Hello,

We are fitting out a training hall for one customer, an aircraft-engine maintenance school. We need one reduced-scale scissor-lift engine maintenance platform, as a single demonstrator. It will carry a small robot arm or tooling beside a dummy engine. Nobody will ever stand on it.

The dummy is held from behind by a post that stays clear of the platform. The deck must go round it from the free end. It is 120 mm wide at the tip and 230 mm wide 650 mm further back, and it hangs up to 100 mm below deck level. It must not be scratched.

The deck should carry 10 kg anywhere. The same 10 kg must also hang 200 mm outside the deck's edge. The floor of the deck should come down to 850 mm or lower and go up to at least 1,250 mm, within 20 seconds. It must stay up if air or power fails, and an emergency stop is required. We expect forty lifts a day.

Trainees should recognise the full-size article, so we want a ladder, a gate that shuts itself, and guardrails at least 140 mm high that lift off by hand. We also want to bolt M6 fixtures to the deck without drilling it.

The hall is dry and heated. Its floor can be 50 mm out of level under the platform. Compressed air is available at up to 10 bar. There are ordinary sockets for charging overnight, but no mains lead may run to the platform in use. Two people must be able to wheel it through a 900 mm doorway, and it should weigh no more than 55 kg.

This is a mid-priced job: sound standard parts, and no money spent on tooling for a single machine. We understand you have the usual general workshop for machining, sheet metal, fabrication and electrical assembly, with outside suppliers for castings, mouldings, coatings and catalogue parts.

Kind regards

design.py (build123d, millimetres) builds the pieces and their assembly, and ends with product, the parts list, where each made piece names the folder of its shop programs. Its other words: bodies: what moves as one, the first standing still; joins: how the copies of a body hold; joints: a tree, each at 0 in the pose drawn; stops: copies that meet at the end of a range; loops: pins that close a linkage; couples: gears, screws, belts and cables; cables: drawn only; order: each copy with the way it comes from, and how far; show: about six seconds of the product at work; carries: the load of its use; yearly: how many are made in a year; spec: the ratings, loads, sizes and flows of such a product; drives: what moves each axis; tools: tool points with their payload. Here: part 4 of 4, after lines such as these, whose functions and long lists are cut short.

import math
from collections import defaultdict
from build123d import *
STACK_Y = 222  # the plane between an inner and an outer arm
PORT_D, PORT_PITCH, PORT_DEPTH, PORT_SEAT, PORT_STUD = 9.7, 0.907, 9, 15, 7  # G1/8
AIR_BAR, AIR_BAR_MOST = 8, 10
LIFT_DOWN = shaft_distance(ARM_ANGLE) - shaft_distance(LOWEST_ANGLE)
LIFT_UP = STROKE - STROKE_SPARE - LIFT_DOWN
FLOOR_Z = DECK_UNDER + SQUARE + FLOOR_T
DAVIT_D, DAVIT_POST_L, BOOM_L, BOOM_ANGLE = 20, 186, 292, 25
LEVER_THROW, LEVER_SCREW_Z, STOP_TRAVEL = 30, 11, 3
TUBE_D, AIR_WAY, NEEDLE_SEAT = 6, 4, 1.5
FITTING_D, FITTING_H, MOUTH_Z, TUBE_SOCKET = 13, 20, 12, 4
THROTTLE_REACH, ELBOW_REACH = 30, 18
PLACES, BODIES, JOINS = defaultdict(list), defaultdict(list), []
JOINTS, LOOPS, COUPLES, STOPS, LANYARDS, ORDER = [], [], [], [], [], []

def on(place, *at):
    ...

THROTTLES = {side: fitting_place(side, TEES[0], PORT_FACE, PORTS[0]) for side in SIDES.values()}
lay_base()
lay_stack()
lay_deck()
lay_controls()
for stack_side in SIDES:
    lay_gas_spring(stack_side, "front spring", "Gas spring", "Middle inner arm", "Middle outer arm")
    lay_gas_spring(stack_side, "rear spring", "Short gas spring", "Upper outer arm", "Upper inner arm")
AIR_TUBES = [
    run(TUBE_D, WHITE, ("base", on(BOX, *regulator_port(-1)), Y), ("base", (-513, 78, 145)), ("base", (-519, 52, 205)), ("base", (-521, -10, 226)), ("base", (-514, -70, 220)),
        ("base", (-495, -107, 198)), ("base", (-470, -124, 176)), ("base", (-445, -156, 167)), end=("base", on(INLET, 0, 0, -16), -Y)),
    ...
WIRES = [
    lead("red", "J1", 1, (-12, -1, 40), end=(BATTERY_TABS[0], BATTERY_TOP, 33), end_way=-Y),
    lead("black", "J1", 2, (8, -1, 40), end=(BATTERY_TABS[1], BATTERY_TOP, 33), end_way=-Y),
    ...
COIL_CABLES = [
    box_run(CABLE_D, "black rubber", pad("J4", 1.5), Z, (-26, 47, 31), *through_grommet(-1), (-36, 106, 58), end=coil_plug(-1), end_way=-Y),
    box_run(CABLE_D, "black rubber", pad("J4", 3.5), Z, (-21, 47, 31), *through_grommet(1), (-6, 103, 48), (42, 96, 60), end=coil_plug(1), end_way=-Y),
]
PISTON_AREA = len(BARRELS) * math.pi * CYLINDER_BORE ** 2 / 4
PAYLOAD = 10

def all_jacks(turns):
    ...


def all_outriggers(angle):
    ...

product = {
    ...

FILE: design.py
    # Both cylinders together. With payload the lowest pose asks 2200 N, of which the gas springs give 830 N; the brake is the two rod locks.
    "drives": [{"joint": "lift", "by": ["Cylinder barrel-1", "Cylinder rod-1"], "rated": round(PISTON_AREA * AIR_BAR / 10, -1), "peak": round(PISTON_AREA * AIR_BAR_MOST / 10, -1), "speed": 10, "brake": True}],
    "tools": [{"on": "Davit floor half-1", "at": [0, -STACK_Y, FLOOR_Z], "payload_kg": PAYLOAD}],
    "carries": [{"on": ["Davit floor half-1", "Floor half-1"], "newtons": 10 * PAYLOAD}],
    # Air, 8 bar: inlet, regulator, 5/3 valve. Raise feeds the cap ends through their throttles. Lower vents them through the throttles and opens the rod locks,
    # and the deck sinks by its weight; the locks open only unloaded, so the lever is first held to raise until the air bears the deck. Centred, both lines are vented and the deck stands on the locks.
    # 12 V rail, 0.25 A: battery to J1, 1 A fuse, stop button on J2 (it cuts both coils, and the valve centres), lever switch on J3.
    # Q1 drives the lowering coil by pins 1 and 2 of J4, Q2 the raising coil by pins 3 and 4, each 0.2 A on a two-core cable; J6 leads to the charging socket.
    "cables": AIR_TUBES + COIL_CABLES + WIRES + LANYARDS,
    "order": ORDER,
    "show": [
        {"move": {"lift": -LIFT_DOWN, **all_jacks(-3)}, "seconds": 0.7},
        {"move": all_outriggers(-50), "seconds": 0.5},
        {"move": all_outriggers(0), "seconds": 0.5},
        {"move": {"gate": 90, **all_jacks(0)}, "seconds": 0.7},
        {"move": {"gate": 0, "control lever": LEVER_THROW}, "seconds": 0.4},
        {"move": {"lift": LIFT_UP - 1}, "seconds": 1.6},
        {"move": {"control lever": 0, "davit": -90}, "seconds": 0.5},
        {"move": {"control lever": LEVER_THROW, "davit": 0}, "seconds": 0.4},
        {"move": {"lift": LIFT_UP}, "seconds": 0.1},
        {"move": {"control lever": -LEVER_THROW}, "seconds": 0.2},
        {"move": {"lift": 0}, "seconds": 1.1},
        {"move": {"control lever": 0}, "seconds": 0.1},
    ],
    "spec": {
        "grams": 48200,  # an estimate from the sections
        "volts": 12,
        "watts": 3,
        "loads": [{"in": "Cylinder barrel-1", "bar": AIR_BAR_MOST}, {"on": "Davit boom-1", "newtons": 10 * PAYLOAD, "way": [0, 0, -1], "at": list(on(PLACES["Davit boom"][0], 0, 0, BOOM_L))}],
        "flows": [{"of": "air", "bar": AIR_BAR, "in": list(on(place, THROTTLE_REACH - 2, 0, MOUTH_Z)), "out": list(on(place, 0, 0, 1 - PORT_STUD)), "bore": NEEDLE_SEAT} for place in THROTTLES.values()],
    },
}
